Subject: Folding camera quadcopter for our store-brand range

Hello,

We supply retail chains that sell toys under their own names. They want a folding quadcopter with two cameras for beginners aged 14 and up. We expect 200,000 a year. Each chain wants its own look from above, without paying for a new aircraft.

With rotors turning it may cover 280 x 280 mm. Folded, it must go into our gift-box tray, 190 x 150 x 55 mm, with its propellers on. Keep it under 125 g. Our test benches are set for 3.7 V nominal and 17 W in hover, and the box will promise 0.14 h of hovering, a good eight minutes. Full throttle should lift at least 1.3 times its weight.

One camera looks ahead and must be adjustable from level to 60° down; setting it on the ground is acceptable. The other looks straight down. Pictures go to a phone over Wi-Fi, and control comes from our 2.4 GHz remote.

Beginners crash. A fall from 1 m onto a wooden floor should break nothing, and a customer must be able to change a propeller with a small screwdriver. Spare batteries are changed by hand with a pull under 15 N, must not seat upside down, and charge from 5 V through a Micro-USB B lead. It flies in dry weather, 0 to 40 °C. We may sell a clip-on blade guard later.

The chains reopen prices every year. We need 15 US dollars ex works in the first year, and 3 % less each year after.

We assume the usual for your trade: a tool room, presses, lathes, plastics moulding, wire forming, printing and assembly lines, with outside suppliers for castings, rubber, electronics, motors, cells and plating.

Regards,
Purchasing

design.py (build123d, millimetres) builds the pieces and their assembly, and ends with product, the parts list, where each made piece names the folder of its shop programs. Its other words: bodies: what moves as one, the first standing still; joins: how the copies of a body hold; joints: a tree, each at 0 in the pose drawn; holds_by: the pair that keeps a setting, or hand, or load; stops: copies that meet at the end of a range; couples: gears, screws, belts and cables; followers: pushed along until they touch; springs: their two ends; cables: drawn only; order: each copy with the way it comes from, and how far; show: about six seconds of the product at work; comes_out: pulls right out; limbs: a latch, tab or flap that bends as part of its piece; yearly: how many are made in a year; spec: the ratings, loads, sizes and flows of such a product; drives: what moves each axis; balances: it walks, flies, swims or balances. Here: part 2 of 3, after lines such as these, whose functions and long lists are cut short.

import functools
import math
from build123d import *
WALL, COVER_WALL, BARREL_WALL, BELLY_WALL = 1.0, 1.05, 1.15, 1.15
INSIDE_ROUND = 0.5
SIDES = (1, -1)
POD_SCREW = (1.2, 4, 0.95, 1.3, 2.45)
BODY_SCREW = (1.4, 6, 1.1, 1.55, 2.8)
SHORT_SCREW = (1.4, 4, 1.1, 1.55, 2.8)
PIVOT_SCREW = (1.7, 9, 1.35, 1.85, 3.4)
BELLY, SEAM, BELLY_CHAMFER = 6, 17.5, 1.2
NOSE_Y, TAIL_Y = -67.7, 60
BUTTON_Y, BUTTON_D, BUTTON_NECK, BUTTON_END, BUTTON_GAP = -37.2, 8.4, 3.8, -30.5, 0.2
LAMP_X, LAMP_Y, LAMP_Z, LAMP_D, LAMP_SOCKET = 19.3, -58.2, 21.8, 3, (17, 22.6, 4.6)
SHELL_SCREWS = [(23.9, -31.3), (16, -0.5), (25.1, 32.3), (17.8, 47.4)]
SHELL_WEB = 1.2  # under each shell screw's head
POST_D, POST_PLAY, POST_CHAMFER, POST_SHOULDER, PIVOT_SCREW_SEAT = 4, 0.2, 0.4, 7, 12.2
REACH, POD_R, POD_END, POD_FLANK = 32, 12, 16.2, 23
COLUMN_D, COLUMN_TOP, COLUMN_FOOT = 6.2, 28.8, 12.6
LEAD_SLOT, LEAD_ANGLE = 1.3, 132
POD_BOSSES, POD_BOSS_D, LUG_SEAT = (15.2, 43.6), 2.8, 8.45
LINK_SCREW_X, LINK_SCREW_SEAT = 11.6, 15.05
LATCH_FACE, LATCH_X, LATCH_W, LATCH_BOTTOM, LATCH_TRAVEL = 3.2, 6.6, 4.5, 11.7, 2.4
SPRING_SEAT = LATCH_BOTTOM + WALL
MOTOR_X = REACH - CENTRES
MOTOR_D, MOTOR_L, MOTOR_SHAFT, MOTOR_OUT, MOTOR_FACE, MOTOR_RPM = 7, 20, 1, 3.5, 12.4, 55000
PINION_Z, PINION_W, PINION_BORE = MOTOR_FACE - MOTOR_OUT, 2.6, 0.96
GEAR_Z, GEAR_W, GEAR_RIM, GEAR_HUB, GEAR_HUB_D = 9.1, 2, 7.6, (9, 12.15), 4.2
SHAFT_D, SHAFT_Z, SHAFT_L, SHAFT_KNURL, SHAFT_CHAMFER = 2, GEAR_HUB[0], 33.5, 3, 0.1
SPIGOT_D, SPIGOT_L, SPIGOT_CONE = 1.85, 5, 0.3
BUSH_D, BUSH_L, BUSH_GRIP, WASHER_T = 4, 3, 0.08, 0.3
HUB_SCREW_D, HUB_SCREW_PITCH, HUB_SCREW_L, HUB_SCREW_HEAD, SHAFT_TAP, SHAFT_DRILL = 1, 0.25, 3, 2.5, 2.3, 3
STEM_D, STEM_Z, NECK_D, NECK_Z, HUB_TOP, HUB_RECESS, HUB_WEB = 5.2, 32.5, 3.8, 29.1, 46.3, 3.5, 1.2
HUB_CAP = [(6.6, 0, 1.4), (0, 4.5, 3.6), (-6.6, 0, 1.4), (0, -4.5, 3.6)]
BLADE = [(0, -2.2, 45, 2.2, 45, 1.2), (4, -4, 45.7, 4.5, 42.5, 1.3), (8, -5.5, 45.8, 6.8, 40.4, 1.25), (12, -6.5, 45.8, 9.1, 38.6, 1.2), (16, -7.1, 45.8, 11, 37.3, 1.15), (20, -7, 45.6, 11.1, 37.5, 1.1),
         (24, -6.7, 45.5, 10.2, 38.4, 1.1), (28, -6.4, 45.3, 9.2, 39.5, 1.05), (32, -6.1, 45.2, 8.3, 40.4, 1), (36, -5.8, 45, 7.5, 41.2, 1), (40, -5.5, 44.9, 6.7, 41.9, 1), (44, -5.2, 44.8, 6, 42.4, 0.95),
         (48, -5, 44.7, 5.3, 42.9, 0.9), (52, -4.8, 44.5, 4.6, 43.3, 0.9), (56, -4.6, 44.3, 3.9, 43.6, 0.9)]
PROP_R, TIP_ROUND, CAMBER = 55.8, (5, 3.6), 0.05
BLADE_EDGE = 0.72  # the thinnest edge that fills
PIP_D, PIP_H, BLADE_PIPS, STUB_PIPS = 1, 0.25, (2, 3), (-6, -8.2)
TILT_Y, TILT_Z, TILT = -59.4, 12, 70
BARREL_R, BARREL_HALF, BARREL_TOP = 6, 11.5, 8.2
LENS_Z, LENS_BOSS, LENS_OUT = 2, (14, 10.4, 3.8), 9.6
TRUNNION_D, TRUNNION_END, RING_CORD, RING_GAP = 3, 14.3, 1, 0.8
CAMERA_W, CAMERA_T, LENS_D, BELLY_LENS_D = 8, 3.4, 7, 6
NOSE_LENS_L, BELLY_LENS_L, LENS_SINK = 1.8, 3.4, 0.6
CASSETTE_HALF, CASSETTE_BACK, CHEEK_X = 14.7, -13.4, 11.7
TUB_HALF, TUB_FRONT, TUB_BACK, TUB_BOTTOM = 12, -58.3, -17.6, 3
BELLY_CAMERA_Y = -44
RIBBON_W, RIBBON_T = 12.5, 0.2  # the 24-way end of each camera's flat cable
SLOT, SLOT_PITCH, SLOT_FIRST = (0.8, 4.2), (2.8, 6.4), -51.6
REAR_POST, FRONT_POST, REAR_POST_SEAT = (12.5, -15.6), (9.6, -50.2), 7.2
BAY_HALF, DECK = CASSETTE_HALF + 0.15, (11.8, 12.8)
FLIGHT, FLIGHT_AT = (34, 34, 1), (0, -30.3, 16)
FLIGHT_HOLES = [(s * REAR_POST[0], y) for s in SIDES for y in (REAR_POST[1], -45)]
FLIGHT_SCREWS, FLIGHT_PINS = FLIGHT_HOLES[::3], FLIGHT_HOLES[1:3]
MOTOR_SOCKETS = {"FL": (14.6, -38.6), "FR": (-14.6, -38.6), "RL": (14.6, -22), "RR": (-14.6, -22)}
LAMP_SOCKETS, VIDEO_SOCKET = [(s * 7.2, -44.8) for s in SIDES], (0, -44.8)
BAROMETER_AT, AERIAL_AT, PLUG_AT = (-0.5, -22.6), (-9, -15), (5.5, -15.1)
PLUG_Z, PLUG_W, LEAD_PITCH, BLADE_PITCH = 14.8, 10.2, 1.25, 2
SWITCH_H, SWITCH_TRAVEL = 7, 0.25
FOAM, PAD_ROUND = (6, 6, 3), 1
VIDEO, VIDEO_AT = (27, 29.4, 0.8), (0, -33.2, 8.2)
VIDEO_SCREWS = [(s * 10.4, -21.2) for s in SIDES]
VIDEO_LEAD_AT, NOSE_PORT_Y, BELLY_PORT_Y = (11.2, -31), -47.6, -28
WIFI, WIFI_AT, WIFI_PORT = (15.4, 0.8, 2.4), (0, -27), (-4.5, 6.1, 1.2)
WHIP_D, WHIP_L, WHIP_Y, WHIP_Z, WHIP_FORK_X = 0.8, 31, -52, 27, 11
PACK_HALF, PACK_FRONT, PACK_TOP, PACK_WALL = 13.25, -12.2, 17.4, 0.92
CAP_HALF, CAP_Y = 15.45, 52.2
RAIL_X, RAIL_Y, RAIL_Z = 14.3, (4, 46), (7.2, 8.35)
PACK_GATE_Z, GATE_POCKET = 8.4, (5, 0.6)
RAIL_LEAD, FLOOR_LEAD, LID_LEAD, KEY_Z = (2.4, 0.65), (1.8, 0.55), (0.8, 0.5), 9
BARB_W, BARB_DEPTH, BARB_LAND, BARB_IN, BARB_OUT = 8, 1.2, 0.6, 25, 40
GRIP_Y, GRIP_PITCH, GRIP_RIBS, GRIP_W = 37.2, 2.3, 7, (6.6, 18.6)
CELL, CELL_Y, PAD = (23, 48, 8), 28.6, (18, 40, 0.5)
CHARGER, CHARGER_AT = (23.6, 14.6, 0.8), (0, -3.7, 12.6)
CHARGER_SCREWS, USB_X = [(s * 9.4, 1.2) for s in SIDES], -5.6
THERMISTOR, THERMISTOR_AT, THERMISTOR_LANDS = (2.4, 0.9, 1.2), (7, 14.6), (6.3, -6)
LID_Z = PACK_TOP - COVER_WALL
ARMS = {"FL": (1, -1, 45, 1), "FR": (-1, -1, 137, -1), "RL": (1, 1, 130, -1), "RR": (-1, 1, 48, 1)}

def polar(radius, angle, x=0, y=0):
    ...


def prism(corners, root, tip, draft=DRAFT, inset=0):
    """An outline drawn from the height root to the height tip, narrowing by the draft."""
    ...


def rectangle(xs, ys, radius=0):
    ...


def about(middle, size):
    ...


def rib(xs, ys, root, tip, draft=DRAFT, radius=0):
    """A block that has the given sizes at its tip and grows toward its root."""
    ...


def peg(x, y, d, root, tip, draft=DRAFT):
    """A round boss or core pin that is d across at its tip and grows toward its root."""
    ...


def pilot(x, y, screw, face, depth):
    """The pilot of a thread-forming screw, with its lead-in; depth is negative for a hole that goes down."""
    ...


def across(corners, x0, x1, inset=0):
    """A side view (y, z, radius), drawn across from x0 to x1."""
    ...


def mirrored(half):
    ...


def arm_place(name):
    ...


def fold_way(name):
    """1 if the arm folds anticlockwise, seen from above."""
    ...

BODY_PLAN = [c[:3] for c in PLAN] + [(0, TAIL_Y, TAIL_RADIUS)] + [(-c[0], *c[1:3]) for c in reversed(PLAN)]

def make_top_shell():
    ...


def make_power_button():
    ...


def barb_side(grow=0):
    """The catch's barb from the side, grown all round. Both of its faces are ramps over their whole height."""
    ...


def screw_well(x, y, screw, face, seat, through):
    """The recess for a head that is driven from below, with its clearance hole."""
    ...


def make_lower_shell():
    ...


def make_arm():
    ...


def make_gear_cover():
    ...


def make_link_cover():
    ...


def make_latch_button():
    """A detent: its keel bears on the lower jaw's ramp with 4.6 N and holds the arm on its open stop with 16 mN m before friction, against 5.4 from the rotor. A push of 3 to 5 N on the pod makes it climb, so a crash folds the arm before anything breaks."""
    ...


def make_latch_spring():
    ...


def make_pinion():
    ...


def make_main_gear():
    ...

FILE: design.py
def make_rotor_shaft():
    """Knurled at its foot for the gear. A knurled spigot, thin enough to pass the bushes, drives the propeller, and a screw in its end keeps it on."""
    with BuildPart() as shaft:
        with BuildSketch(Plane.XZ):
            Polygon((0, 0), (SHAFT_D / 2, 0), (SHAFT_D / 2, SHAFT_L - SPIGOT_L - SPIGOT_CONE), (SPIGOT_D / 2, SHAFT_L - SPIGOT_L), (SPIGOT_D / 2, SHAFT_L), (0, SHAFT_L), align=None)
        revolve(axis=Axis.Z)
        ends = shaft.edges().filter_by(GeomType.CIRCLE).sort_by(Axis.Z)
        chamfer([ends[0], ends[-1]], SHAFT_CHAMFER)
        add([peg(0, 0, HUB_SCREW_D, SHAFT_L, SHAFT_L - SHAFT_TAP, 0), peg(0, 0, HUB_SCREW_D - HUB_SCREW_PITCH, SHAFT_L, SHAFT_L - SHAFT_DRILL, 0)], mode=Mode.SUBTRACT)
    return shaft.part


def camber_line(row, lift=0, swell=0):
    """Points along a blade's section: its camber line, raised by lift at the edges and by swell more at its thickest."""
    x, y0, z0, y1, z1, _ = row
    steep = math.hypot(1, (z1 - z0) / (y1 - y0))
    return [Vector(x, y0 + (y1 - y0) * t, z0 + (z1 - z0) * t + 4 * t * (1 - t) * CAMBER * (y1 - y0) + steep * (lift + swell * math.sin(math.pi * t**0.7))) for t in (0, 1 / 6, 2 / 6, 0.5, 4 / 6, 5 / 6, 1)]


def under_blade(drop=0, far=25):
    """All that lies under the camber face of the blade on +x."""
    sections = []
    for row in BLADE:
        line = camber_line(row, -drop)
        rest = [line[-1], Vector(row[0], far, line[-1].Z), Vector(row[0], far, 10), Vector(row[0], -far, 10), Vector(row[0], -far, line[0].Z), line[0]]
        sections.append(Wire([Edge.make_spline(line, parameters=list(range(7))), *(Edge.make_line(a, b) for a, b in zip(rest, rest[1:]))]))
    return Solid.make_loft(sections)


@functools.cache
def blade():
    sections = []
    for row in BLADE:
        upper, lower = (camber_line(row, s * BLADE_EDGE / 2, s * (row[5] - BLADE_EDGE) / 2) for s in SIDES)
        sections.append(Wire([Edge.make_spline(upper, parameters=list(range(7))), Edge.make_line(upper[-1], lower[-1]), Edge.make_spline(lower[::-1], parameters=list(range(7))), Edge.make_line(lower[0], upper[0])]))
    lead, trail = BLADE[-1][1] - 0.6, BLADE[-1][3] + 1
    tip = [(1, -14), (PROP_R - 8, -14), (PROP_R - 8, lead), (PROP_R, lead, TIP_ROUND[0]), (PROP_R, trail, TIP_ROUND[1]), (PROP_R - 4.6, trail + 0.1), (PROP_R - 12, 14), (1, 14)]
    return (Solid.make_loft(sections) & prism(tip, 30, 50, 0)).solid()


def blade_pips(row, hand):
    """A pip under the middle of that section of both blades."""
    middle = camber_line(row)[3]
    pip = peg(middle.X, hand * middle.Y, PIP_D, middle.Z, middle.Z - row[5] / 2 - 2 * PIP_H, 5)
    return [Rot(0, 0, a) * pip for a in (0, 180)]


def hub_recess():
    return peg(0, 0, HUB_RECESS, HUB_TOP + 1, SHAFT_Z + SHAFT_L + HUB_WEB, 1)


def make_propeller_cw():
    seat = SHAFT_Z + SHAFT_L
    with BuildPart() as propeller:
        add(prism(HUB_CAP, HUB_TOP - 4, HUB_TOP, 1))
        add([Rot(0, 0, a) * under_blade(0.2) for a in (0, 180)], mode=Mode.SUBTRACT)
        add([Rot(0, 0, a) * blade() for a in (0, 180)])
        add([peg(0, 0, STEM_D - 0.1, HUB_TOP - 0.5, STEM_Z), peg(0, 0, NECK_D, STEM_Z + 0.1, NECK_Z)])
        add(blade_pips(BLADE[BLADE_PIPS[0]], 1))
        # The bore narrows by a cone onto the shaft's knurl, so the propeller goes on at any angle
        grip, neck, cone = SPIGOT_D - 0.06, seat - SPIGOT_L + 0.1, 0.7
        bore = [peg(0, 0, grip, neck, seat, 0), Solid.make_cone(SHAFT_D / 2 + 0.02, grip / 2, cone, Plane((0, 0, neck))), peg(0, 0, SHAFT_D + 0.04, NECK_Z, neck)]
        add([*bore, peg(0, 0, SHAFT_D + 0.1, NECK_Z, NECK_Z + 0.3, 35), peg(0, 0, HUB_SCREW_D + 0.15, seat - 1, HUB_TOP, 0), hub_recess()], mode=Mode.SUBTRACT)
    return propeller.part


def make_propeller_ccw():
    # Two of the four rotors take this other hand, so that their torques cancel
    with BuildPart() as propeller:
        add(mirror(make_propeller_cw(), Plane.XZ, mode=Mode.PRIVATE))
        add(blade_pips(BLADE[BLADE_PIPS[1]], -1))
    return propeller.part


# ---- Cameras

def tub(depth=0):
    side = [(TUB_FRONT, TUB_BOTTOM, 2.4), (TUB_BACK - 2.4, TUB_BOTTOM, 1.5), (TUB_BACK + 0.4, BELLY + 0.5), (TUB_BACK + 0.4, BELLY + 4), (TUB_FRONT - 0.1, BELLY + 4)]
    return (across(side, -13, 13, depth) & rib((depth - TUB_HALF, TUB_HALF - depth), (-70, 0), BELLY + 0.5 + 2 * depth, TUB_BOTTOM - 1, 1)).solid()


def barrel_room(radius, half):
    return Solid.make_cylinder(radius, 2 * half, Plane((-half, TILT_Y, TILT_Z), z_dir=(1, 0, 0)))


def cassette_mouth():
    return rib((-CHEEK_X, CHEEK_X), (TILT_Y - 1, TILT_Y + 4), BELLY - 0.4, TILT_Z, 0)


def make_camera_cassette():
    floor, top = TUB_BOTTOM + WALL, TILT_Z + BARREL_TOP + 0.1
    with BuildPart() as cassette:
        add([tub(), rib((-CASSETTE_HALF, CASSETTE_HALF), (TILT_Y, CASSETTE_BACK), BELLY, BELLY + WALL, 0)])
        add([tub(WALL), barrel_room(BARREL_R + 0.3, CHEEK_X), cassette_mouth()], mode=Mode.SUBTRACT)
        # Cheeks, slotted from above for the trunnions and their friction rings
        side = [(TILT_Y - BARREL_R, BELLY, BARREL_R - 0.07), (TILT_Y + BARREL_R - 0.2, BELLY), (TILT_Y + BARREL_R - 1.4, top), (TILT_Y - BARREL_R + 0.16, top)]
        for s in SIDES:
            add(across(side, s * 11, s * 15) & prism(rectangle((s * (CHEEK_X - 0.03), s * CASSETTE_HALF), (-70, -50)), BELLY, top + 1))
            for d, x in ((TRUNNION_D + 0.16, CASSETTE_HALF + 1), (TRUNNION_D + 2 * RING_CORD + 0.4, BARREL_HALF + RING_GAP)):
                slot = [(TILT_Y - d / 2, TILT_Z - d / 2, d / 2 - 0.02), (TILT_Y + d / 2, TILT_Z - d / 2, d / 2 - 0.02), (TILT_Y + d / 2 + 0.12, top + 1), (TILT_Y - d / 2 - 0.12, top + 1)]
                add(across(slot, s * 11, s * x) & rib((-x + 0.05, x - 0.05), (-70, -50), top + 2, TILT_Z - 3), mode=Mode.SUBTRACT)
        # Ramps at the top of both pockets squeeze the rings gently on their way in
        add(Plane.XZ * prism(mirrored([(BARREL_HALF + RING_GAP, top - 3), (BARREL_HALF + RING_GAP + 0.8, top + 1)]), *about(-TILT_Y, TRUNNION_D + 2 * RING_CORD + 0.5), 0), mode=Mode.SUBTRACT)
        # Vent slots, in staggered rows
        slots = [(row * SLOT_PITCH[0], SLOT_FIRST + (k + (row + 1) % 2 * 0.55) * SLOT_PITCH[1]) for row in range(-3, 4) for k in range(5)]
        with BuildSketch(Plane.XY.offset(TUB_BOTTOM)):
            with Locations(*[(x, y) for x, y in slots if abs(x) > 5 or abs(y - BELLY_CAMERA_Y) > 6.4]):
                SlotOverall(SLOT[1], SLOT[0], rotation=90)
        extrude(amount=WALL + 0.3, mode=Mode.SUBTRACT)
        # Collar and pocket of the belly camera
        with BuildSketch(Plane.XY.offset(TUB_BOTTOM)):
            with Locations((0, BELLY_CAMERA_Y)):
                RegularPolygon(4.2, 8, major_radius=False, rotation=22.5)
        extrude(amount=-1.2, taper=3)
        add(rib(about(0, CAMERA_W + 2.1), about(BELLY_CAMERA_Y, CAMERA_W + 2.1), floor - 0.1, floor + 1.6))
        add([rib(about(0, CAMERA_W + 0.1), about(BELLY_CAMERA_Y, CAMERA_W + 0.1), floor + 2, floor, 2), peg(0, BELLY_CAMERA_Y, BELLY_LENS_D + 0.15, 0, floor + 1, 0)], mode=Mode.SUBTRACT)
        # Posts for the lower shell, and bosses and ledges for the video board
        add([peg(s * FRONT_POST[0], FRONT_POST[1], 3.2, floor - 0.6, DECK[0]) + rib((s * FRONT_POST[0], s * 11.6), about(FRONT_POST[1], 1.6), floor - 0.2, BELLY + WALL) for s in SIDES])
        # Webs tie the cheeks to those posts, so that they keep the friction rings squeezed
        add([rib((s * 12.5, s * 13.8), (TILT_Y + 4, FRONT_POST[1] + 1.2), BELLY + 0.5, DECK[0] - 0.2) + rib((s * FRONT_POST[0], s * 13), about(FRONT_POST[1], 1.2), BELLY + 0.6, DECK[0] - 0.25) for s in SIDES])
        add([peg(x, y, POD_BOSS_D, floor - 0.2, VIDEO_AT[2]) for x, y in VIDEO_SCREWS] + [rib((s * 11.2, s * 13.4), about(-45, 1), BELLY + 0.5, VIDEO_AT[2]) for s in SIDES])
        add([peg(s * REAR_POST[0], REAR_POST[1], 4.3, BELLY + 0.5, REAR_POST_SEAT + WALL) for s in SIDES])
        add([pilot(s * FRONT_POST[0], FRONT_POST[1], SHORT_SCREW, DECK[0], -4) for s in SIDES] + [pilot(x, y, POD_SCREW, VIDEO_AT[2], -3.8) for x, y in VIDEO_SCREWS], mode=Mode.SUBTRACT)
        add([screw_well(s * REAR_POST[0], REAR_POST[1], SHORT_SCREW, BELLY, REAR_POST_SEAT, DECK[0]) for s in SIDES], mode=Mode.SUBTRACT)
    return cassette.part


def barrel_half(way, depth=0):
    """The front (-1) or back (1) of the barrel, about its own axis, depth inside its skin."""
    with BuildPart() as half:
        with BuildSketch(Plane.YZ):
            with BuildLine():
                r, top = BARREL_R - depth, BARREL_TOP - depth
                corner = (-r, top - 0.06) if way < 0 else (1.6 - depth / 2, top - 0.02)
                ThreePointArc((0, -r), polar(r, -90 + 45 * way), end := (-r, 0) if way < 0 else polar(r, 35))
                Polyline(end, corner, (0, top), (0, -r))
            make_face()
        extrude(amount=BARREL_HALF, both=True)
        add(Plane.XZ * prism(rectangle(about(0, 2 * (BARREL_HALF - depth)), (-10, 10)), 0, -way * 8), mode=Mode.INTERSECT)
    return half.part


def lens_boss(depth=0):
    return Plane.XZ * prism(rectangle(about(0, LENS_BOSS[0]), about(LENS_Z, LENS_BOSS[1]), LENS_BOSS[2]), 3.6 - 2 * depth, LENS_OUT - 1.3 * depth, 1, depth)


def half_trunnions(way):
    pins = [Solid.make_cylinder(TRUNNION_D / 2, TRUNNION_END - BARREL_HALF + 0.5, Plane((s * (BARREL_HALF - 0.5), 0, 0), z_dir=(s, 0, 0))) for s in SIDES]
    return [pin & rib((-20, 20), (0, way * 3), -3, 3, 0) for pin in pins]


def make_camera_front():
    seat = LENS_OUT - 1.3 * WALL
    with BuildPart() as front:
        add([barrel_half(-1), lens_boss(), *half_trunnions(-1)])
        add([barrel_half(-1, BARREL_WALL), lens_boss(WALL)], mode=Mode.SUBTRACT)
        # The camera's square body bears on a shoulder in the boss
        add(Plane.XZ * rib(about(0, LENS_BOSS[0] - 1.2), about(LENS_Z, LENS_BOSS[1] - 1.2), seat + 0.1, seat - 1.4, 0, 3.2))
        add(Plane.XZ * rib(about(0, CAMERA_W + 0.1), about(LENS_Z, CAMERA_W + 0.1), 3, seat - 0.6, 1, 2.2), mode=Mode.SUBTRACT)
        with BuildSketch(Plane.XZ.offset(LENS_OUT)):
            with Locations((0, LENS_Z)):
                RectangleRounded(LENS_BOSS[0] - 2.8, LENS_BOSS[1] - 1.6, LENS_BOSS[2] - 0.2)
        extrude(amount=-0.3, mode=Mode.SUBTRACT)
        add(Plane.XZ * peg(0, LENS_Z, LENS_D + 0.15, 2, LENS_OUT + 1, 0), mode=Mode.SUBTRACT)
    return front.part


def make_camera_back():
    with BuildPart() as back:
        add([barrel_half(1), *half_trunnions(1)])
        add(barrel_half(1, WALL), mode=Mode.SUBTRACT)
        # Two tongues locate the front half, a post presses on the camera, and its flat cable leaves by a slot
        tongues = [Plane.XZ * rib((s * (BARREL_HALF - BARREL_WALL - 1), s * (BARREL_HALF - BARREL_WALL - 0.07)), (-2, 2), -5.5, 1.2) + Plane.XZ * rib((s * (BARREL_HALF - 1.5), s * (BARREL_HALF - 0.6)), (-1.98, 1.98), -5.5, 0) for s in SIDES]
        post = Plane.XZ * peg(0, LENS_Z + 1, 2, -5.5, LENS_OUT - 1.3 * WALL - 0.6 - CAMERA_T)
        add([part - (rib((-20, 20), (1, 10), -10, 10, 0) - barrel_half(1, WALL / 2)) for part in (*tongues, post)])
        add(Plane.XZ * rib(about(0, RIBBON_W + 0.5), about(-1.8, 1.1), -8, -3, 0), mode=Mode.SUBTRACT)
    return back.part


def camera_module(lens_d, lens_l):
    """Sensor in its square holder, with the lens barrel along +z; the holder's face lies on z = 0."""
    with BuildPart() as camera:
        with BuildSketch():
            RectangleRounded(CAMERA_W, CAMERA_W, 2.3)
        extrude(amount=-CAMERA_T)
        Cylinder(lens_d / 2, lens_l, align=(Align.CENTER, Align.CENTER, Align.MIN))
        chamfer(camera.edges().group_by(Axis.Z)[-1], 0.25)
        add(peg(0, 0, lens_d - 3.4, lens_l, lens_l - LENS_SINK, 58), mode=Mode.SUBTRACT)
    return camera.part


def make_nose_camera():
    return camera_module(LENS_D, NOSE_LENS_L)


def make_belly_camera():
    return camera_module(BELLY_LENS_D, BELLY_LENS_L)


def lens_glass(d):
    with BuildPart() as glass:
        with BuildSketch(Plane.XZ):
            with BuildLine():
                Polyline((0, 0.5), (0, 0), (d / 2, 0), (d / 2, 0.1))
                TangentArc((0, 0.5), (d / 2, 0.1), tangent=(1, 0))
            make_face()
        revolve(axis=Axis.Z)
    return glass.part


def make_nose_lens():
    return lens_glass(LENS_D - 3.5)


def make_belly_lens():
    return lens_glass(BELLY_LENS_D - 3.5)


# ---- Battery

PACK_PLAN = mirrored([(PACK_HALF, PACK_FRONT, 0.8), (PACK_HALF, CAP_Y), (CAP_HALF, CAP_Y), (CAP_HALF, TAIL_Y + 2)])


def pack_body(root, tip, depth=0, plan=PACK_PLAN):
    """The battery's outline, whose tail follows that of the body."""
    return (prism(plan, root, tip, 0.55, depth) & prism(BODY_PLAN, root, tip, 0.8, depth + 0.1)).solid()


def pack_room():
    """The inside of the tray, rounded in its corners and along its floor"""
    with BuildPart() as room:
        add(pack_body(LID_Z + 0.5, BELLY + PACK_WALL, PACK_WALL + 0.08, [corner[:2] for corner in PACK_PLAN]))
        fillet([e for e in room.edges().group_by(Axis.Z)[1] if abs(e.center().X) > PACK_HALF - 1.5], INSIDE_ROUND + 0.1)
        fillet(room.faces().sort_by(Axis.Z)[0].edges(), INSIDE_ROUND)
    return room.part


def pack_notches():
    """Mouths of the battery's socket and of the charging socket (USB Micro-B, 7.5 x 2.5)."""
    return [rib(about(x, width), (PACK_FRONT - 1, PACK_FRONT + 1.3), LID_Z + 1, CHARGER_AT[2] + CHARGER[2] - 0.3) for x, width in ((PLUG_AT[0], PLUG_W + 0.4), (USB_X, 8.8))]


def rail_leads():
    """The slope under each rail's nose"""
    run, rise = RAIL_LEAD
    side = [(RAIL_Y[0] - 0.1, RAIL_Z[0] - 0.05), (RAIL_Y[0] + run, RAIL_Z[0] - 0.05), (RAIL_Y[0] - 0.1, RAIL_Z[0] + rise)]
    return [across(side, s * (PACK_HALF - 0.1), s * (RAIL_X + 1)) for s in SIDES]


def make_battery_tray():
    floor = BELLY + PACK_WALL
    with BuildPart() as tray:
        add([pack_body(RAIL_Z[0], LID_Z), pack_body(RAIL_Z[0], BELLY)])
        add(prism(rectangle((-RAIL_X, RAIL_X), RAIL_Y, 0.9), *RAIL_Z, 0) - rail_leads())
        # An upright land on the front wall takes the gate
        add(rib(about(0, GATE_POCKET[0]), (PACK_FRONT, PACK_FRONT + 0.5), RAIL_Z[0], PACK_GATE_Z, 0))
        add(pack_room(), mode=Mode.SUBTRACT)
        # Thumb grip
        with BuildSketch(Plane.XY.offset(BELLY)):
            for k in range(GRIP_RIBS):
                with Locations((0, GRIP_Y + k * GRIP_PITCH)):
                    SlotOverall(GRIP_W[0] + (GRIP_W[1] - GRIP_W[0]) * k / (GRIP_RIBS - 1), 1.1)
        extrude(amount=-0.4, taper=15)
        # Bosses and ledges of the battery board, and a rib that keeps the cell in its place
        add([peg(x, y, POD_BOSS_D, floor - 0.1, CHARGER_AT[2]) for x, y in CHARGER_SCREWS] + [rib(about(x, 0.9), (PACK_FRONT + 0.6, PACK_FRONT + 2.6), floor - 0.1, CHARGER_AT[2]) for x in (-10.6, 0, 10.6)])
        add(rib((-6, 6), about(CELL_Y - CELL[1] / 2 - 1, 0.9), floor - 0.1, 11))
        add([pilot(x, y, POD_SCREW, CHARGER_AT[2], -4) for x, y in CHARGER_SCREWS] + pack_notches(), mode=Mode.SUBTRACT)
    return tray.part


def barb_dish():
    return across(barb_side(0.03), *about(0, BARB_W + 0.8))


def make_battery_lid():
    with BuildPart() as lid:
        add(pack_body(LID_Z, PACK_TOP, 0.08))
        # Tongues that locate it in the tray
        add([rib((s * (PACK_HALF - 1.95), s * (PACK_HALF - 1.05)), (PACK_FRONT + 3, CAP_Y - 1), LID_Z + 0.1, LID_Z - 1) for s in SIDES] + [rib((-5, 5), (TAIL_Y - 4.1, TAIL_Y - 3.1), LID_Z + 0.1, LID_Z - 1)])
        # The lid is closed over the cell. The dish for the catch's barb lies ahead of it, over the board
        add(across(barb_side(WALL), *about(0, BARB_W + 0.8 + 2 * WALL)) & rib((-PACK_HALF, PACK_HALF), (PACK_FRONT, CAP_Y), BELLY, LID_Z + 0.1, 0))
        add(barb_dish(), mode=Mode.SUBTRACT)
        # A slope on its nose leads it under the top shell, the bridges and the barb
        run, fall = LID_LEAD
        add(across([(PACK_FRONT, PACK_TOP - fall), (PACK_FRONT + run, PACK_TOP + 0.01), (PACK_FRONT, PACK_TOP + 0.01)], -CAP_HALF, CAP_HALF), mode=Mode.SUBTRACT)
    return lid.part


def make_cell():
    with BuildPart() as cell:
        Box(*CELL, align=(Align.CENTER, Align.CENTER, Align.MIN))
        fillet(cell.edges().filter_by(Axis.Y), 2.2)
    return cell.part


def make_thermistor():
    with BuildPart() as bead:
        Box(*THERMISTOR, align=(Align.CENTER, Align.MAX, Align.CENTER))
        fillet(bead.edges().filter_by(Axis.Y), 0.4)
    return bead.part


def pad(size):
    with BuildPart() as foam:
        with BuildSketch():
            RectangleRounded(size[0], size[1], PAD_ROUND)
        extrude(amount=size[2])
    return foam.part


def make_cell_pad():
    return pad(PAD)


def make_barometer_foam():
    return pad(FOAM)


# ---- Boards and what stands on them

def bare_board(size, at, holes, d):
    with BuildPart() as board:
        with BuildSketch():
            RectangleRounded(size[0], size[1], 1)
            with Locations(*[(x - at[0], y - at[1]) for x, y in holes]):
                Circle(d / 2, mode=Mode.SUBTRACT)
        extrude(amount=size[2])
    return board.part


def make_flight_board():
    return bare_board(FLIGHT, FLIGHT_AT, FLIGHT_HOLES, SHORT_SCREW[3])


def make_video_board():
    return bare_board(VIDEO, VIDEO_AT, VIDEO_SCREWS, POD_SCREW[3])


def make_battery_board():
    return bare_board(CHARGER, CHARGER_AT, CHARGER_SCREWS, POD_SCREW[3])


def lead_socket(poles):
    """Keyed upright socket, 1.25 mm pitch."""
    with BuildPart() as socket:
        Box(LEAD_PITCH * (poles - 1) + 3, 3.2, 4.2, align=(Align.CENTER, Align.CENTER, Align.MIN))
        add(rib(about(0, LEAD_PITCH * (poles - 1) + 2), about(0, 2.2), 5, 1, 0) + rib(about(0, 1), (0, 2), 5, 2, 0), mode=Mode.SUBTRACT)
    return socket.part


def lead_plug(poles):
    with BuildPart() as plug:
        add([rib(about(0, LEAD_PITCH * (poles - 1) + 2.03), about(0, 2.23), 1, 4.3, 0), rib(about(0, LEAD_PITCH * (poles - 1) + 3), about(0, 2.6), 4.3, 5, 0), rib(about(0, 0.9), (0, 1.6), 2.1, 4.3, 0)])
    return plug.part


def make_lead_socket():
    return lead_socket(2)


def make_lead_plug():
    return lead_plug(2)


def make_lamp_socket():
    return lead_socket(3)


def make_lamp_plug():
    """Three poles with the middle one empty: too wide for a motor's socket, where the lamp would have no resistor."""
    return lead_plug(3)


def make_video_socket():
    return lead_socket(4)


def make_video_plug():
    return lead_plug(4)


def battery_blades(grow=0):
    return [rib(about(k * BLADE_PITCH, 0.4 + grow), (0, 6.2 + 5 * grow), -0.8 - grow, 0.8 + grow, 0) for k in range(-2, 3)]


def make_battery_plug():
    """Five blades at 2 mm pitch: two for plus, one for the thermistor, two for minus. It hangs under the flight board."""
    with BuildPart() as plug:
        add([rib(about(0, PLUG_W), (-1.6, 1.8), -1.7, FLIGHT_AT[2] - PLUG_Z, 0), *battery_blades()])
    return plug.part


def make_battery_socket():
    mouth = PACK_FRONT - PLUG_AT[1]
    with BuildPart() as socket:
        add(rib(about(0, PLUG_W), (mouth, mouth + 5), CHARGER_AT[2] + CHARGER[2] - PLUG_Z, 1.4, 0))
        add(battery_blades(0.02), mode=Mode.SUBTRACT)
    return socket.part

def make_switch_body():
    with BuildPart() as body:
        Box(6, 6, 3.5, align=(Align.CENTER, Align.CENTER, Align.MIN))
        with GridLocations(7.4, 4.5, 2, 2):
            Box(1.6, 0.7, 0.3, align=(Align.CENTER, Align.CENTER, Align.MIN))
        add(peg(0, 0, 3.7, 4, 2.7 - SWITCH_TRAVEL, 0), mode=Mode.SUBTRACT)
    return body.part


def make_switch_button():
    with BuildPart() as button:
        add(peg(0, 0, 3.5, 2.7, SWITCH_H, 0))
        chamfer(button.edges().group_by(Axis.Z)[-1], 0.15)
    return button.part


def make_wifi_module():
    """Board, shield can, and the W.FL coaxial socket in the can's open corner."""
    (side, board, height), (x, y, port) = WIFI, WIFI_PORT
    with BuildPart() as module:
        Box(side, side, board, align=(Align.CENTER, Align.CENTER, Align.MIN))
        add(rib(about(0, side - 1.4), about(0, side - 1.4), board, height, 0) - rib((-side, x + 1.6), (y - 1.6, side), 0, height, 0))
        add(peg(x, y, 1.4, board, board + port / 2, 0))
    return module.part


def make_aerial_plug():
    with BuildPart() as plug:
        add([peg(0, 0, 2, 0.05, WIFI_PORT[2], 0), rib((-3, 0), about(0, 1.1), 0.35, WIFI_PORT[2], 0)])
        add(peg(0, 0, 1.38, 0, WIFI_PORT[2] / 2, 0), mode=Mode.SUBTRACT)
    return plug.part


def make_barometer():
    with BuildPart() as sensor:
        Box(2, 2.5, 0.95, align=(Align.CENTER, Align.CENTER, Align.MIN))
    return sensor.part


# ---- Standard parts

def make_motor_can():
    with BuildPart() as can:
        Cylinder(MOTOR_D / 2, MOTOR_L, align=(Align.CENTER, Align.CENTER, Align.MAX))
        fillet(can.edges().group_by(Axis.Z)[-1], 0.4)
        add(peg(0, 0, 2.5, 0, 0.5, 0))
        add([peg(0, 0, MOTOR_D - 1, -MOTOR_L, 0.4 - MOTOR_L, 0), peg(0, 0, MOTOR_SHAFT + 0.06, 0.5, 2 - MOTOR_L, 0)], mode=Mode.SUBTRACT)
    return can.part


def make_motor_shaft():
    with BuildPart() as shaft:
        add(peg(0, 0, MOTOR_SHAFT, 3 - MOTOR_L, MOTOR_OUT, 0))
        chamfer(shaft.edges().group_by(Axis.Z)[-1], 0.1)
    return shaft.part


def ring(outside, bore, length):
    with BuildPart() as part:
        with BuildSketch():
            Circle(outside / 2)
            Circle(bore / 2, mode=Mode.SUBTRACT)
        extrude(amount=length)
    return part.part


def make_bush():
    with BuildPart() as bush:
        add(ring(BUSH_D, SHAFT_D + 0.04, BUSH_L))
        chamfer(bush.edges().filter_by(GeomType.CIRCLE), 0.15)
    return bush.part


def make_thrust_washer():
    return ring(5, 2.2, WASHER_T)


def make_friction_ring():
    with BuildPart() as rubber:
        Torus((TRUNNION_D + RING_CORD) / 2, RING_CORD / 2)
    return rubber.part


def make_lamp():
    with BuildPart() as lamp:
        add(peg(0, 0, LAMP_D, 0, 5.16, 0))
        fillet(lamp.edges().group_by(Axis.Z)[-1], LAMP_D / 2 - 0.05)
        add(peg(0, 0, 3.8, 0, 1, 0))
        with GridLocations(2.5, 0, 2, 1):
            Box(0.5, 0.5, 4, align=(Align.CENTER, Align.CENTER, Align.MAX))
    return lamp.part


def pan_screw(d, length, head=0, pointed=True):
    """Pan head with a cross recess; the shank points to -z."""
    with BuildPart() as screw:
        Cylinder(head / 2 or 0.95 * d, 0.83 * d, align=(Align.CENTER, Align.CENTER, Align.MIN))
        chamfer(screw.edges().group_by(Axis.Z)[-1], 0.3 * d)
        point = 0.8 * d if pointed else 0.1 * d
        add([peg(0, 0, d, 0, point - length, 0), Solid.make_cone(d / 2 - (0.4 * d if pointed else point), d / 2, point, Plane((0, 0, -length)))])
        with Locations((0, 0, 0.83 * d)):
            Box(d, 0.25 * d, d, mode=Mode.SUBTRACT)
            Box(0.25 * d, d, d, mode=Mode.SUBTRACT)
    return screw.part


def make_pod_screw():
    return pan_screw(*POD_SCREW[:2])


def make_body_screw():
    return pan_screw(*BODY_SCREW[:2])


def make_short_screw():
    return pan_screw(*SHORT_SCREW[:2])


def make_pivot_screw():
    return pan_screw(*PIVOT_SCREW[:2])


def make_hub_screw():
    return pan_screw(HUB_SCREW_D, HUB_SCREW_L, HUB_SCREW_HEAD, pointed=False)


# ---- Places

FLIGHT_TOP = FLIGHT_AT[2] + FLIGHT[2]
VIDEO_TOP = VIDEO_AT[2] + VIDEO[2]
AERIAL_PLUG_AT = (WIFI_AT[0] + WIFI_PORT[0], WIFI_AT[1] + WIFI_PORT[1], VIDEO_TOP + WIFI[1])
CELL_FRONT = CELL_Y - CELL[1] / 2
CELL_Z = BELLY + PACK_WALL + PAD[2]
CAMERA_SEAT = LENS_OUT - 1.3 * WALL - 0.6
LAMP_SEAT = LAMP_Y + 0.91


def upward(x, y, z):
    """The place of a part whose +z points down, such as a screw that is driven from below."""
    return Location((x, y, z), (180, 0, 0))


def forward(x, y, z):
    """The place of a part whose +z points to the nose."""
    return Location((x, y, z), (90, 0, 0))


def on_arms(*places):
    return [arm_place(name) * place for name in ARMS for place in places]


def on_arm(name, x, y, z):
    return list((arm_place(name) * Pos(x, y, z)).position)


def on_rotor(name, z):
    return Location(on_arm(name, REACH, 0, z), (0, 0, ARMS[name][2]))


if __name__ == "__main__":
    arm, gear_cover, link_cover, latch_button, latch_spring = make_arm(), make_gear_cover(), make_link_cover(), make_latch_button(), make_latch_spring()
    motor_can, motor_shaft, pinion, main_gear, rotor_shaft = make_motor_can(), make_motor_shaft(), make_pinion(), make_main_gear(), make_rotor_shaft()
    bush, washer, propeller_cw, propeller_ccw = make_bush(), make_thrust_washer(), make_propeller_cw(), make_propeller_ccw()
    pod_screw, body_screw, short_screw, pivot_screw, hub_screw = make_pod_screw(), make_body_screw(), make_short_screw(), make_pivot_screw(), make_hub_screw()
    lamp, friction_ring, socket, plug = make_lamp(), make_friction_ring(), make_lead_socket(), make_lead_plug()
    lamp_socket, lamp_plug = make_lamp_socket(), make_lamp_plug()
    sockets = [Location((*at, FLIGHT_TOP), (0, 0, -90 * ARMS[name][1])) for name, at in MOTOR_SOCKETS.items()]
    assembly = Compound(children=[
        Location() * make_lower_shell(),  # Lower shell-1
        Location() * make_top_shell(),  # Top shell-1
        Location() * make_power_button(),  # Power button-1
        *[place * arm for place in on_arms(Pos())],  # Arm
        *[place * gear_cover for place in on_arms(Pos())],  # Gear cover
        *[place * link_cover for place in on_arms(Pos())],  # Link cover
        *[place * latch_button for place in on_arms(Pos())],  # Latch button
        *[place * latch_spring for place in on_arms(Pos(LATCH_X, 0, SPRING_SEAT))],  # Latch spring
        *[place * motor_can for place in on_arms(upward(MOTOR_X, 0, MOTOR_FACE))],  # Motor can
        *[place * motor_shaft for place in on_arms(upward(MOTOR_X, 0, MOTOR_FACE))],  # Motor shaft
        *[place * pinion for place in on_arms(Location((MOTOR_X, 0, PINION_Z), (0, 0, 180)))],  # Pinion
        *[place * main_gear for place in on_arms(Pos(REACH, 0))],  # Main gear
        *[on_rotor(name, SHAFT_Z) * rotor_shaft for name in ARMS],  # Rotor shaft
        *[place * bush for place in on_arms(Pos(REACH, 0, COLUMN_FOOT), Pos(REACH, 0, COLUMN_TOP - BUSH_L))],  # Bush
        *[place * washer for place in on_arms(Pos(REACH, 0, GEAR_HUB[1]))],  # Thrust washer
        *[on_rotor(name, 0) * propeller_cw for name in ARMS if ARMS[name][3] > 0],  # Propeller CW
        *[on_rotor(name, 0) * propeller_ccw for name in ARMS if ARMS[name][3] < 0],  # Propeller CCW
        *[on_rotor(name, SHAFT_Z + SHAFT_L + HUB_WEB) * hub_screw for name in ARMS],  # Hub screw
        *[place * pod_screw for place in on_arms(*(upward(x, 0, LUG_SEAT) for x in POD_BOSSES), upward(LINK_SCREW_X, 0, LINK_SCREW_SEAT))],  # Small screw
        *[Location((*at, VIDEO_TOP)) * pod_screw for at in VIDEO_SCREWS],  # Small screw
        *[Location((*at, CHARGER_AT[2] + CHARGER[2])) * pod_screw for at in CHARGER_SCREWS],  # Small screw
        *[place * pivot_screw for place in on_arms(upward(0, 0, PIVOT_SCREW_SEAT))],  # Pivot screw
        *[upward(s * x, y, SEAM - SHELL_WEB) * body_screw for x, y in SHELL_SCREWS for s in SIDES],  # Shell screw
        *[upward(s * REAR_POST[0], REAR_POST[1], REAR_POST_SEAT) * short_screw for s in SIDES],  # Short screw
        *[Location((s * FRONT_POST[0], FRONT_POST[1], DECK[1])) * short_screw for s in SIDES],  # Short screw
        *[Location((*at, FLIGHT_TOP)) * short_screw for at in FLIGHT_SCREWS],  # Short screw
        Location() * make_camera_cassette(),  # Camera cassette-1
        Location((0, TILT_Y, TILT_Z)) * make_camera_front(),  # Camera front-1
        Location((0, TILT_Y, TILT_Z)) * make_camera_back(),  # Camera back-1
        forward(0, TILT_Y - CAMERA_SEAT, TILT_Z + LENS_Z) * make_nose_camera(),  # Nose camera-1
        forward(0, TILT_Y - CAMERA_SEAT - NOSE_LENS_L + LENS_SINK, TILT_Z + LENS_Z) * make_nose_lens(),  # Nose lens-1
        *[Location((s * (BARREL_HALF + RING_GAP / 2), TILT_Y, TILT_Z), (0, 90, 0)) * friction_ring for s in SIDES],  # Friction ring
        upward(0, BELLY_CAMERA_Y, TUB_BOTTOM + WALL) * make_belly_camera(),  # Belly camera-1
        upward(0, BELLY_CAMERA_Y, TUB_BOTTOM + WALL - BELLY_LENS_L + LENS_SINK) * make_belly_lens(),  # Belly lens-1
        Location(VIDEO_AT) * make_video_board(),  # Video board-1
        Location((*WIFI_AT, VIDEO_TOP)) * make_wifi_module(),  # Wifi module-1
        Location(AERIAL_PLUG_AT) * make_aerial_plug(),  # Aerial plug-1
        Location(FLIGHT_AT) * make_flight_board(),  # Flight board-1
        Location((0, BUTTON_Y, FLIGHT_TOP)) * make_switch_body(),  # Switch body-1
        Location((0, BUTTON_Y, FLIGHT_TOP)) * make_switch_button(),  # Switch button-1
        Location((*BAROMETER_AT, FLIGHT_TOP)) * make_barometer(),  # Barometer-1
        Location((*BAROMETER_AT, FLIGHT_TOP)) * make_barometer_foam(),  # Barometer foam-1
        *[place * socket for place in sockets],  # Lead socket
        *[place * plug for place in sockets],  # Lead plug
        *[Location((*at, FLIGHT_TOP)) * lamp_socket for at in LAMP_SOCKETS],  # Lamp socket
        *[Location((*at, FLIGHT_TOP)) * lamp_plug for at in LAMP_SOCKETS],  # Lamp plug
        Location((*VIDEO_SOCKET, FLIGHT_TOP)) * make_video_socket(),  # Video socket-1
        Location((*VIDEO_SOCKET, FLIGHT_TOP)) * make_video_plug(),  # Video plug-1
        Location((*PLUG_AT, PLUG_Z)) * make_battery_plug(),  # Battery plug-1
        *[forward(s * LAMP_X, LAMP_SEAT, LAMP_Z) * lamp for s in SIDES],  # Lamp
        Location() * make_battery_tray(),  # Battery tray-1
        Location() * make_battery_lid(),  # Battery lid-1
        Location((0, CELL_Y, CELL_Z - PAD[2])) * make_cell_pad(),  # Cell pad-1
        Location((0, CELL_Y, CELL_Z)) * make_cell(),  # Cell-1
        Location((THERMISTOR_AT[0], CELL_FRONT, THERMISTOR_AT[1])) * make_thermistor(),  # Thermistor-1
        Location(CHARGER_AT) * make_battery_board(),  # Battery board-1
        Location((*PLUG_AT, PLUG_Z)) * make_battery_socket(),  # Battery socket-1
    ])


# ---- Wiring

UP, DOWN, AHEAD, ASTERN = [0, 0, 1], [0, 0, -1], [0, -1, 0], [0, 1, 0]
LEAD_D, PLUG_TOP = 0.5, FLIGHT_TOP + 5


def cable(d, colour, points):
    """points: body, place, and the way that it runs there; without a way it runs from its neighbour to its neighbour."""
    through = []
    for k, (body, at, *way) in enumerate(points):
        way = Vector(way[0]) if way else Vector(points[min(k + 1, len(points) - 1)][1]) - Vector(points[max(k - 1, 0)][1])
        through.append([body, [round(v, 2) for v in at], [round(v, 3) for v in way.normalized()]])
    return {"d": d, "finish": colour + " plastic", "through": through}


def motor_lead(name, pole):
    """From the motor's cap down the tower's slot, along the link and round the outer side of the fold, where it winds onto the hub as the arm folds. A wave in the stub gives it 9 mm for the 7.6 that this takes."""
    side, end, _, hand = ARMS[name]
    way, z = fold_way(name), 18.87 + 0.25 * pole
    at = lambda x, y, z: on_arm(name, x, -way * y, z)
    along = lambda x, y: list(Vector(at(x, y, 0)) - Vector(at(0, 0, 0)))
    slot = lambda r, z: at(*polar(0.3 * pole, LEAD_ANGLE - 90, *polar(r, LEAD_ANGLE, MOTOR_X)), z)
    cap = MOTOR_FACE + MOTOR_L - 0.4
    on_link = [(slot(0.75, cap), UP), (slot(2.3, cap + 1.55), along(*polar(1, LEAD_ANGLE))), (slot(3.85, cap), DOWN), (slot(3.85, z + 1.8), DOWN), (at(16.3, 2.95, z), along(-1, 0)),
               (at(9, 2.95, z), along(-1, 0)), (at(3.6, 3, z), along(-1, 0)), (at(0, 3.65, z), along(-1, 0))]
    in_stub = [(at(-8.5, 5.8, z), along(-1, 0)), (at(-12, 0, z), along(0, -1)), (at(-14.8, -5.4, z), along(-1, 0)), (at(-18.2, 0, z + 0.6), along(-0.5, 1))]
    x, y = MOTOR_SOCKETS[name]
    y += end * pole * LEAD_PITCH / 2
    if end < 0:
        in_body = [([x + side * 7, y, 21],), ([x + side * 2.4, y, PLUG_TOP + 2.8], [-side, 0, 0])]
    else:
        in_body = [([side * 20, 35, 20.8 + 0.3 * pole],), ([side * 14.8, 22, 22 + 0.3 * pole],), ([side * 13, 0, 22.5 + 0.3 * pole], AHEAD), ([x, y + 2.8, PLUG_TOP + 2.6 - 0.4 * pole], AHEAD)]
    colour = {(1, 1): "red", (1, -1): "blue", (-1, 1): "white", (-1, -1): "black"}[hand, pole]
    return cable(LEAD_D, colour, [("arm " + name, *p) for p in on_link] + [("frame", *p) for p in (*in_stub, *in_body, ([x, y, PLUG_TOP], DOWN))])


def lamp_lead(k, pole):
    """85 mm long and laid in a loop under the roof, so that the top shell lies beside the craft while it is plugged in."""
    x, y = LAMP_SOCKETS[k]
    side, shift = SIDES[k], pole * LEAD_PITCH / 2
    pair = lambda x, y, z: [side * x + shift / 2, y, z + shift / 2]
    points = [([side * LAMP_X + 2 * shift, LAMP_SEAT + 4, LAMP_Z], ASTERN), (pair(20, -46, 26),), (pair(17, -34, 29), ASTERN), (pair(16, -17, 29.5), ASTERN), (pair(12.5, -13, 29.5), [-side, 0, 0]),
              (pair(9, -17, 29.5), AHEAD), (pair(8, -39, 28.5), AHEAD), ([x + pole * LEAD_PITCH, y, PLUG_TOP], DOWN)]
    return cable(LEAD_D, "red" if pole > 0 else "black", [("frame", *p) for p in points])


def video_lead(k, colour):
    """Over the flight board, round its left edge and down into the cassette."""
    shift = (k - 1.5) * LEAD_PITCH
    (x, y), (land_x, land_y) = VIDEO_SOCKET, VIDEO_LEAD_AT
    points = [([x + shift, y, PLUG_TOP], UP), ([x + 2.5 + shift, y + 2.5 - shift / 3, 26.2], [1, 1, 0]), ([14, land_y - shift / 2, 24.5], [1, 0, -0.3]), ([19.4, land_y - shift / 2, 18], DOWN),
              ([15.5, land_y - shift, 14.2], [-1, 0, 0]), ([land_x, land_y - shift, VIDEO_TOP + 1], DOWN), ([land_x, land_y - shift, VIDEO_TOP], DOWN)]
    return cable(LEAD_D, colour, [("frame", *p) for p in points])


def nose_ribbon():
    """On the centre line, from the barrel's slot up through a service loop and down into its connector: 24 mm, where the lowest tilt spans 12."""
    back, slot_y, slot_z = TILT_Y - CAMERA_SEAT + CAMERA_T, TILT_Y + BARREL_R, TILT_Z - 1.8
    loop = [([0, NOSE_PORT_Y - 3, SEAM + 1.5], ASTERN), ([0, NOSE_PORT_Y - 1.6, SEAM - 0.5], DOWN), ([0, NOSE_PORT_Y - 1.6, VIDEO_TOP + 2], DOWN), ([0, NOSE_PORT_Y, VIDEO_TOP + 0.6], ASTERN), ([0, NOSE_PORT_Y + 3, VIDEO_TOP + 0.6], ASTERN)]
    return cable(RIBBON_T, "orange", [("camera", [0, back, TILT_Z - 1], ASTERN), ("camera", [0, slot_y, slot_z], ASTERN), *(("frame", *p) for p in loop)])


def belly_ribbon():
    """On the centre line, aft along the cassette's floor and back into the connector under the board: long enough to be plugged in with the board held up."""
    floor, port_z, turn = TUB_BOTTOM + WALL + 0.6, VIDEO_AT[2] - 0.6, BELLY_PORT_Y + 5
    points = [([0, BELLY_CAMERA_Y + CAMERA_W / 2, 7], ASTERN), ([0, BELLY_CAMERA_Y + 10, floor], ASTERN), ([0, turn, floor], ASTERN), ([0, turn + 1.5, (floor + port_z) / 2], UP), ([0, turn, port_z], AHEAD), ([0, BELLY_PORT_Y - 3, port_z], AHEAD)]
    return cable(RIBBON_T, "orange", [("frame", *p) for p in points])


def wifi_aerial():
    """Coax from the module's socket round the flight board's right edge, and through a loop that lets the top shell lie beside the craft. Its last 31 mm, a quarter wave without the screen, lie in the forks."""
    x, y, z = AERIAL_PLUG_AT
    points = [([x - 3, y, z + 0.8], [-1, 0, 0]), ([-11, y - 4, 12.6], [-0.4, -1, 0.4]), ([-15.5, -30.5, 14.2], [-1, -0.5, 0]), ([-19.4, -30.5, 18], UP), ([-17.5, -24, WHIP_Z], ASTERN),
              ([-15, -7, WHIP_Z], ASTERN), ([-11, -3, WHIP_Z], [1, 0, 0]), ([-7, -7, WHIP_Z], AHEAD), ([-12, -38, WHIP_Z], [-0.4, -1, 0]), ([-18.3, WHIP_Y + 3, WHIP_Z], AHEAD),
              ([-WHIP_L / 2, WHIP_Y, WHIP_Z], [1, 0, 0]), ([WHIP_L / 2, WHIP_Y, WHIP_Z], [1, 0, 0])]
    return cable(WHIP_D, "grey", [("frame", *p) for p in points])


def thermistor_lead(pole):
    (x, z), (land_x, land_y) = THERMISTOR_AT, THERMISTOR_LANDS
    return cable(0.3, "black", [("battery", [x + pole * 0.4, CELL_FRONT - THERMISTOR[1], z], AHEAD), ("battery", [x + pole * 0.4, land_y + 5, z + 0.3], AHEAD), ("battery", [land_x + pole * LEAD_PITCH / 2, land_y, TAB_Z], [-0.3, -1, -0.6])])


TAB_X, TAB_Y, TAB_Z = (4.5, -4.5), CHARGER_AT[1] + CHARGER[1] / 2 - 1.9, CHARGER_AT[2] + CHARGER[2] + 0.1

# Rails
#   VBAT, 3.7 V, 4.5 A in hover and 8.6 A at the drives' peak: cell, tabs, 10 A fuse and protection switch on the battery board, battery socket and plug (two 6 A blades a pole), flight board
#   +3V0, 0.05 A: regulator on the flight board, for controller, gyro, barometer, radio and the two current amplifiers
#   +3V3, 0.45 A: step-down converter on the video board, fed through a switch on the flight board and the four-core video lead. On a low cell it stays switched through, 0.08 V under VBAT.
#     A 3.6 V cell gives 3.2 V at full throttle, and the controller eases the throttle rather than let VBAT fall further, so the module always has 3.1 V or more
#   +2V8 and +1V2, 0.05 A each: regulators on the video board, for the cameras' sensors
#   VBUS, 5 V, 0.28 A: Micro-USB socket and charger on the battery board
# Loads
#   Motors FL, FR, RL, RR, 1 A each in hover and 1.7 A at full throttle: low-side transistors Q1 to Q4 with their diodes, lead plugs 1 to 4, two leads each, plus on pin 1
#     Each side's pair returns through a 10 milliohm shunt, which an amplifier reads for the controller at 0.2 V an ampere: it ramps the throttle to keep a motor under 2 A, and turns all four off within 0.1 s if a rotor is blocked
#   Lamps, 15 mA each from VBAT: transistor Q6, lamp plugs 1 and 2.  Nose and belly camera: 24-way flat cables to the Wi-Fi module's parallel camera port; the one not in use is powered down
#   Power button: tactile switch on a wake-up pin; it and the remote's stop key turn the four transistors off
#   Gyro and barometer: I2C on the flight board.  Radio: SPI, with a wire aerial.  Wi-Fi: coaxial aerial on its plug.  Both aerials have a free end
#   Thermistor on the cell: two leads to the battery board, for the charger and, by the plug's middle blade, for the controller
cables = [
    *(motor_lead(name, pole) for name in ARMS for pole in SIDES),
    *(lamp_lead(k, pole) for k in range(2) for pole in SIDES),
    *(video_lead(k, colour) for k, colour in enumerate(("red", "yellow", "white", "black"))),
    # The cameras' flat cables and the cell's tabs are strips; each is drawn as a cord of its thickness
    nose_ribbon(), belly_ribbon(),
    *(cable(0.2, colour, [("battery", [x, CELL_FRONT, TAB_Z], AHEAD), ("battery", [x, TAB_Y, TAB_Z], AHEAD)]) for x, colour in zip(TAB_X, ("red", "black"))),
    *(thermistor_lead(pole) for pole in SIDES),
    cable(0.6, "grey", [("frame", [*AERIAL_AT, FLIGHT_TOP], UP), ("frame", [AERIAL_AT[0], AERIAL_AT[1] + 4, 21.5], ASTERN), ("frame", [AERIAL_AT[0], AERIAL_AT[1] + 28, 21.5], ASTERN)]),
    wifi_aerial(),
]


# ---- Product

BLACK, GREY = "#262628 plastic", "#3c3c3f plastic"
MOTOR = "coreless motor 7 x 20, knurled shaft 1 x 3.5, 3.7 V, 55000 rpm, 0.55 ohm, 1.6 A"
SWITCH = "tactile switch 6 x 6 x 7, surface mount, 1.6 N"
NOSE_CAMERA, BELLY_CAMERA = (f"camera module OV2640 8 x 8, 2 MP, JPEG output, {view} degrees, on 24-way flat cable" for view in (120, 66))
PROPELLERS = {"FL": "Propeller CW-1", "FR": "Propeller CCW-1", "RL": "Propeller CCW-2", "RR": "Propeller CW-2"}
NUMBERED = list(enumerate(ARMS, 1))


def made(name, material, finish, **more):
    return {name: {"folder": name.lower().replace(" ", "_"), "material": material, "finish": finish, **more}}


def bought(name, sold_as, material, finish, grams, **more):
    return {name: {"bought": sold_as, "material": material, "finish": finish, "grams": grams, **more}}


def copies(name, *numbers):
    return [f"{name}-{n}" for n in numbers]


def put(names, way=None, travel=30):
    return {"put": names if isinstance(names, list) else [names], **({"from": way, "travel": travel} if way else {})}


def arm_steps(n, name):
    return [
        {"group": f"motor {name}", "steps": [put([f"Motor can-{n}", f"Motor shaft-{n}"]), put(f"Pinion-{n}", DOWN, 6)]},
        {"group": f"spindle {name}", "steps": [put(f"Rotor shaft-{n}"), put(f"Main gear-{n}", DOWN, 6), put(f"Thrust washer-{n}", UP, 35)]},
        {"group": f"arm {name}", "steps": [put(f"Arm-{n}"), put(f"Bush-{2 * n - 1}", DOWN, 10), put(f"Bush-{2 * n}", UP, 10), put(f"@motor {name}", DOWN), put(f"@spindle {name}", DOWN, 40),
                                           put(f"Latch spring-{n}", DOWN, 15), put(f"Latch button-{n}", DOWN, 15), put(f"Link cover-{n}", DOWN, 12), put(f"Small screw-{3 * n}", DOWN, 15),
                                           put(f"Gear cover-{n}", DOWN, 10), put(copies("Small screw", 3 * n - 2, 3 * n - 1), DOWN, 10)]},
    ]


def spun(turns):
    return {f"rotor {name}": -ARMS[name][3] * 360 * turns for name in ARMS}


def stowed(turns, fold):
    """The arms folded so far, with all blades lying parallel."""
    blades = {f"rotor {name}": spun(turns)[f"rotor {name}"] + 45 - ARMS[name][2] - fold_way(name) * fold for name in ARMS}
    return {**blades, **{f"fold {name}": fold for name in ARMS}}


product = {
    "name": "Folding dual-camera quadcopter",
    "yearly": 200000,
    "pieces": {
        **made("Lower shell", "ABS", BLACK), **made("Top shell", "ABS", BLACK), **made("Power button", "ABS", BLACK), **made("Arm", "ABS", BLACK), **made("Gear cover", "ABS", BLACK), **made("Link cover", "ABS", BLACK),
        **made("Latch button", "acetal (POM)", BLACK), **made("Latch spring", "spring steel", "steel"),
        **made("Pinion", "PA6", "white plastic"), **made("Main gear", "acetal (POM)", "white plastic"),
        **made("Rotor shaft", "cold-heading steel C10C", "nickel", threads=[{"male": False, "d": HUB_SCREW_D, "pitch": HUB_SCREW_PITCH, "from": [0, 0, SHAFT_L], "to": [0, 0, SHAFT_L - SHAFT_TAP]}]),
        **made("Propeller CW", "PP", GREY), **made("Propeller CCW", "PP", GREY),
        **made("Camera cassette", "ABS", BLACK), **made("Camera front", "ABS", BLACK), **made("Camera back", "ABS", BLACK),
        **made("Battery tray", "ABS", BLACK), **made("Battery lid", "ABS", BLACK), **made("Cell pad", "foam", "black foam"), **made("Barometer foam", "foam", "black foam"),
        **made("Flight board", "FR4", "blue plastic"), **made("Video board", "FR4", "blue plastic"), **made("Battery board", "FR4", "green plastic"),
        **bought("Motor can", MOTOR, "steel, nickel plated", "nickel", 3.31), **bought("Motor shaft", MOTOR, "stainless steel", "steel", 0.18),
        **bought("Bush", "sintered bronze bush 2 x 4 x 3", "sintered bronze", "bronze", 0.18),
        **bought("Nose camera", NOSE_CAMERA, "PC", "dark grey plastic", 0.6), **bought("Nose lens", NOSE_CAMERA, "glass", "#7c8aa0 glass", 0.01),
        **bought("Belly camera", BELLY_CAMERA, "PC", "black plastic", 0.6), **bought("Belly lens", BELLY_CAMERA, "glass", "#7c8aa0 glass", 0.01),
        **bought("Switch body", SWITCH, "pa6", "black plastic", 0.25), **bought("Switch button", SWITCH, "pom", "grey plastic", 0.06),
        **bought("Barometer", "pressure sensor BMP280, 2 x 2.5", "steel", "steel", 0.01),
        **bought("Lead socket", "board socket, 2 pole, 1.25 mm pitch, upright, 2 A", "PA6", "white plastic", 0.06), **bought("Lead plug", "crimp plug, 2 pole, 1.25 mm pitch, 2 A", "PA6", "white plastic", 0.04),
        **bought("Lamp socket", "board socket, 3 pole, 1.25 mm pitch, upright", "PA6", "white plastic", 0.08), **bought("Lamp plug", "crimp plug, 3 pole, 1.25 mm pitch", "PA6", "white plastic", 0.05),
        **bought("Video socket", "board socket, 4 pole, 1.25 mm pitch, upright", "PA6", "white plastic", 0.1), **bought("Video plug", "crimp plug, 4 pole, 1.25 mm pitch", "PA6", "white plastic", 0.07),
        **bought("Battery plug", "battery blade connector, male, 5 pole, 2 mm pitch, 6 A a blade, 12 A a pair", "brass, gold flash, in PA6", "black plastic", 0.3),
        **bought("Battery socket", "battery blade connector, female, 5 pole, 2 mm pitch, 6 A a blade, 12 A a pair", "brass, gold flash, in PA6", "black plastic", 0.35),
        **bought("Cell", "lithium polymer pouch cell 802348, 3.7 V, 750 mAh, 25 C", "cell in aluminium foil", "aluminium", 17),
        **bought("Thermistor", "NTC thermistor 10 k, epoxy bead on two leads", "epoxy", "black plastic", 0.02),
        **bought("Wifi module", "Wi-Fi module ESP32-S3-MINI-1U, 3.3 V, with W.FL socket", "FR4, nickel silver can", "nickel", 1.1),
        **bought("Aerial plug", "W.FL coaxial plug, crimped on a 2.4 GHz aerial of 0.81 mm coax", "brass, gold flash", "brass", 0.02),
        **bought("Hub screw", "precision screw M1 x 3, wide pan head 2.5, cross recess, with locking patch", "steel", "blackened steel", 0.06, threads=[{"male": True, "d": HUB_SCREW_D, "pitch": HUB_SCREW_PITCH, "from": [0, 0, 0], "to": [0, 0, -HUB_SCREW_L]}]),
        "Thrust washer": {"bought": "NYLON M2"},
        "Friction ring": {"bought": "ORING 3x1"},
        "Lamp": {"bought": "LED 3", "finish": "clear"},
        "Small screw": {"bought": "TAPPING 1.2x4"},
        "Short screw": {"bought": "TAPPING 1.4x4", "finish": "blackened steel"},
        "Shell screw": {"bought": "TAPPING 1.4x6", "finish": "blackened steel"},
        "Pivot screw": {"bought": "TAPPING 1.7x9", "finish": "blackened steel"},
    },
    "bodies": {
        "frame": ["Lower shell-1", "Top shell-1"],
        **{f"arm {name}": [f"{piece}-{n}" for piece in ("Arm", "Gear cover", "Link cover", "Latch spring", "Motor can")] + copies("Bush", 2 * n - 1, 2 * n) + copies("Small screw", 3 * n - 2, 3 * n - 1, 3 * n) for n, name in NUMBERED},
        **{f"latch {name}": [f"Latch button-{n}"] for n, name in NUMBERED},
        **{f"rotor {name}": [f"{piece}-{n}" for piece in ("Rotor shaft", "Main gear", "Thrust washer", "Hub screw")] + [PROPELLERS[name]] for n, name in NUMBERED},
        **{f"motor {name}": [f"Motor shaft-{n}", f"Pinion-{n}"] for n, name in NUMBERED},
        "camera": ["Camera front-1", "Camera back-1", "Nose camera-1", "Nose lens-1", "Friction ring-1", "Friction ring-2"],
        "battery": ["Battery tray-1", "Battery lid-1", "Cell-1", "Cell pad-1", "Thermistor-1", "Battery board-1", "Battery socket-1", *copies("Small screw", 15, 16)],
        "switch": ["Switch button-1"],
    },
    "joins": [
        # Motor shaft and rotor shaft are knurled under their gears and the propeller, and are drawn plain
        *([f"{a}-{n}", f"{b}-{n}", "press"] for n, _ in NUMBERED for a, b in (("Motor can", "Arm"), ("Pinion", "Motor shaft"), ("Main gear", "Rotor shaft"))),
        *([PROPELLERS[name], f"Rotor shaft-{n}", "press"] for n, name in NUMBERED),
        *([f"Bush-{2 * n - k}", f"Arm-{n}", "press"] for n, _ in NUMBERED for k in (0, 1)),
        *([name, "Top shell-1", "glue"] for name in copies("Lamp", 1, 2)),
        ["Power button-1", "Top shell-1", "glue"], ["Camera front-1", "Camera back-1", "glue"], ["Belly camera-1", "Camera cassette-1", "glue"],
        *([name, "Flight board-1", "solder"] for name in ("Switch body-1", "Barometer-1", "Video socket-1", "Battery plug-1", *copies("Lead socket", 1, 2, 3, 4), *copies("Lamp socket", 1, 2))),
        # The plugs hold by their friction locks and come out by hand
        *([f"Lead plug-{n}", f"Lead socket-{n}", "press"] for n, _ in NUMBERED), *([f"Lamp plug-{n}", f"Lamp socket-{n}", "press"] for n in (1, 2)),
        ["Video plug-1", "Video socket-1", "press"], ["Aerial plug-1", "Wifi module-1", "press"],
        ["Barometer foam-1", "Flight board-1", "glue"], ["Battery socket-1", "Battery board-1", "solder"], ["Wifi module-1", "Video board-1", "solder"], ["Thermistor-1", "Cell-1", "glue"],
        # The pad is adhesive on both faces; the lid is welded by ultrasound on a ridge that melts away and is not drawn
        ["Cell pad-1", "Battery tray-1", "glue"], ["Cell-1", "Cell pad-1", "glue"], ["Battery lid-1", "Battery tray-1", "weld"],
    ],
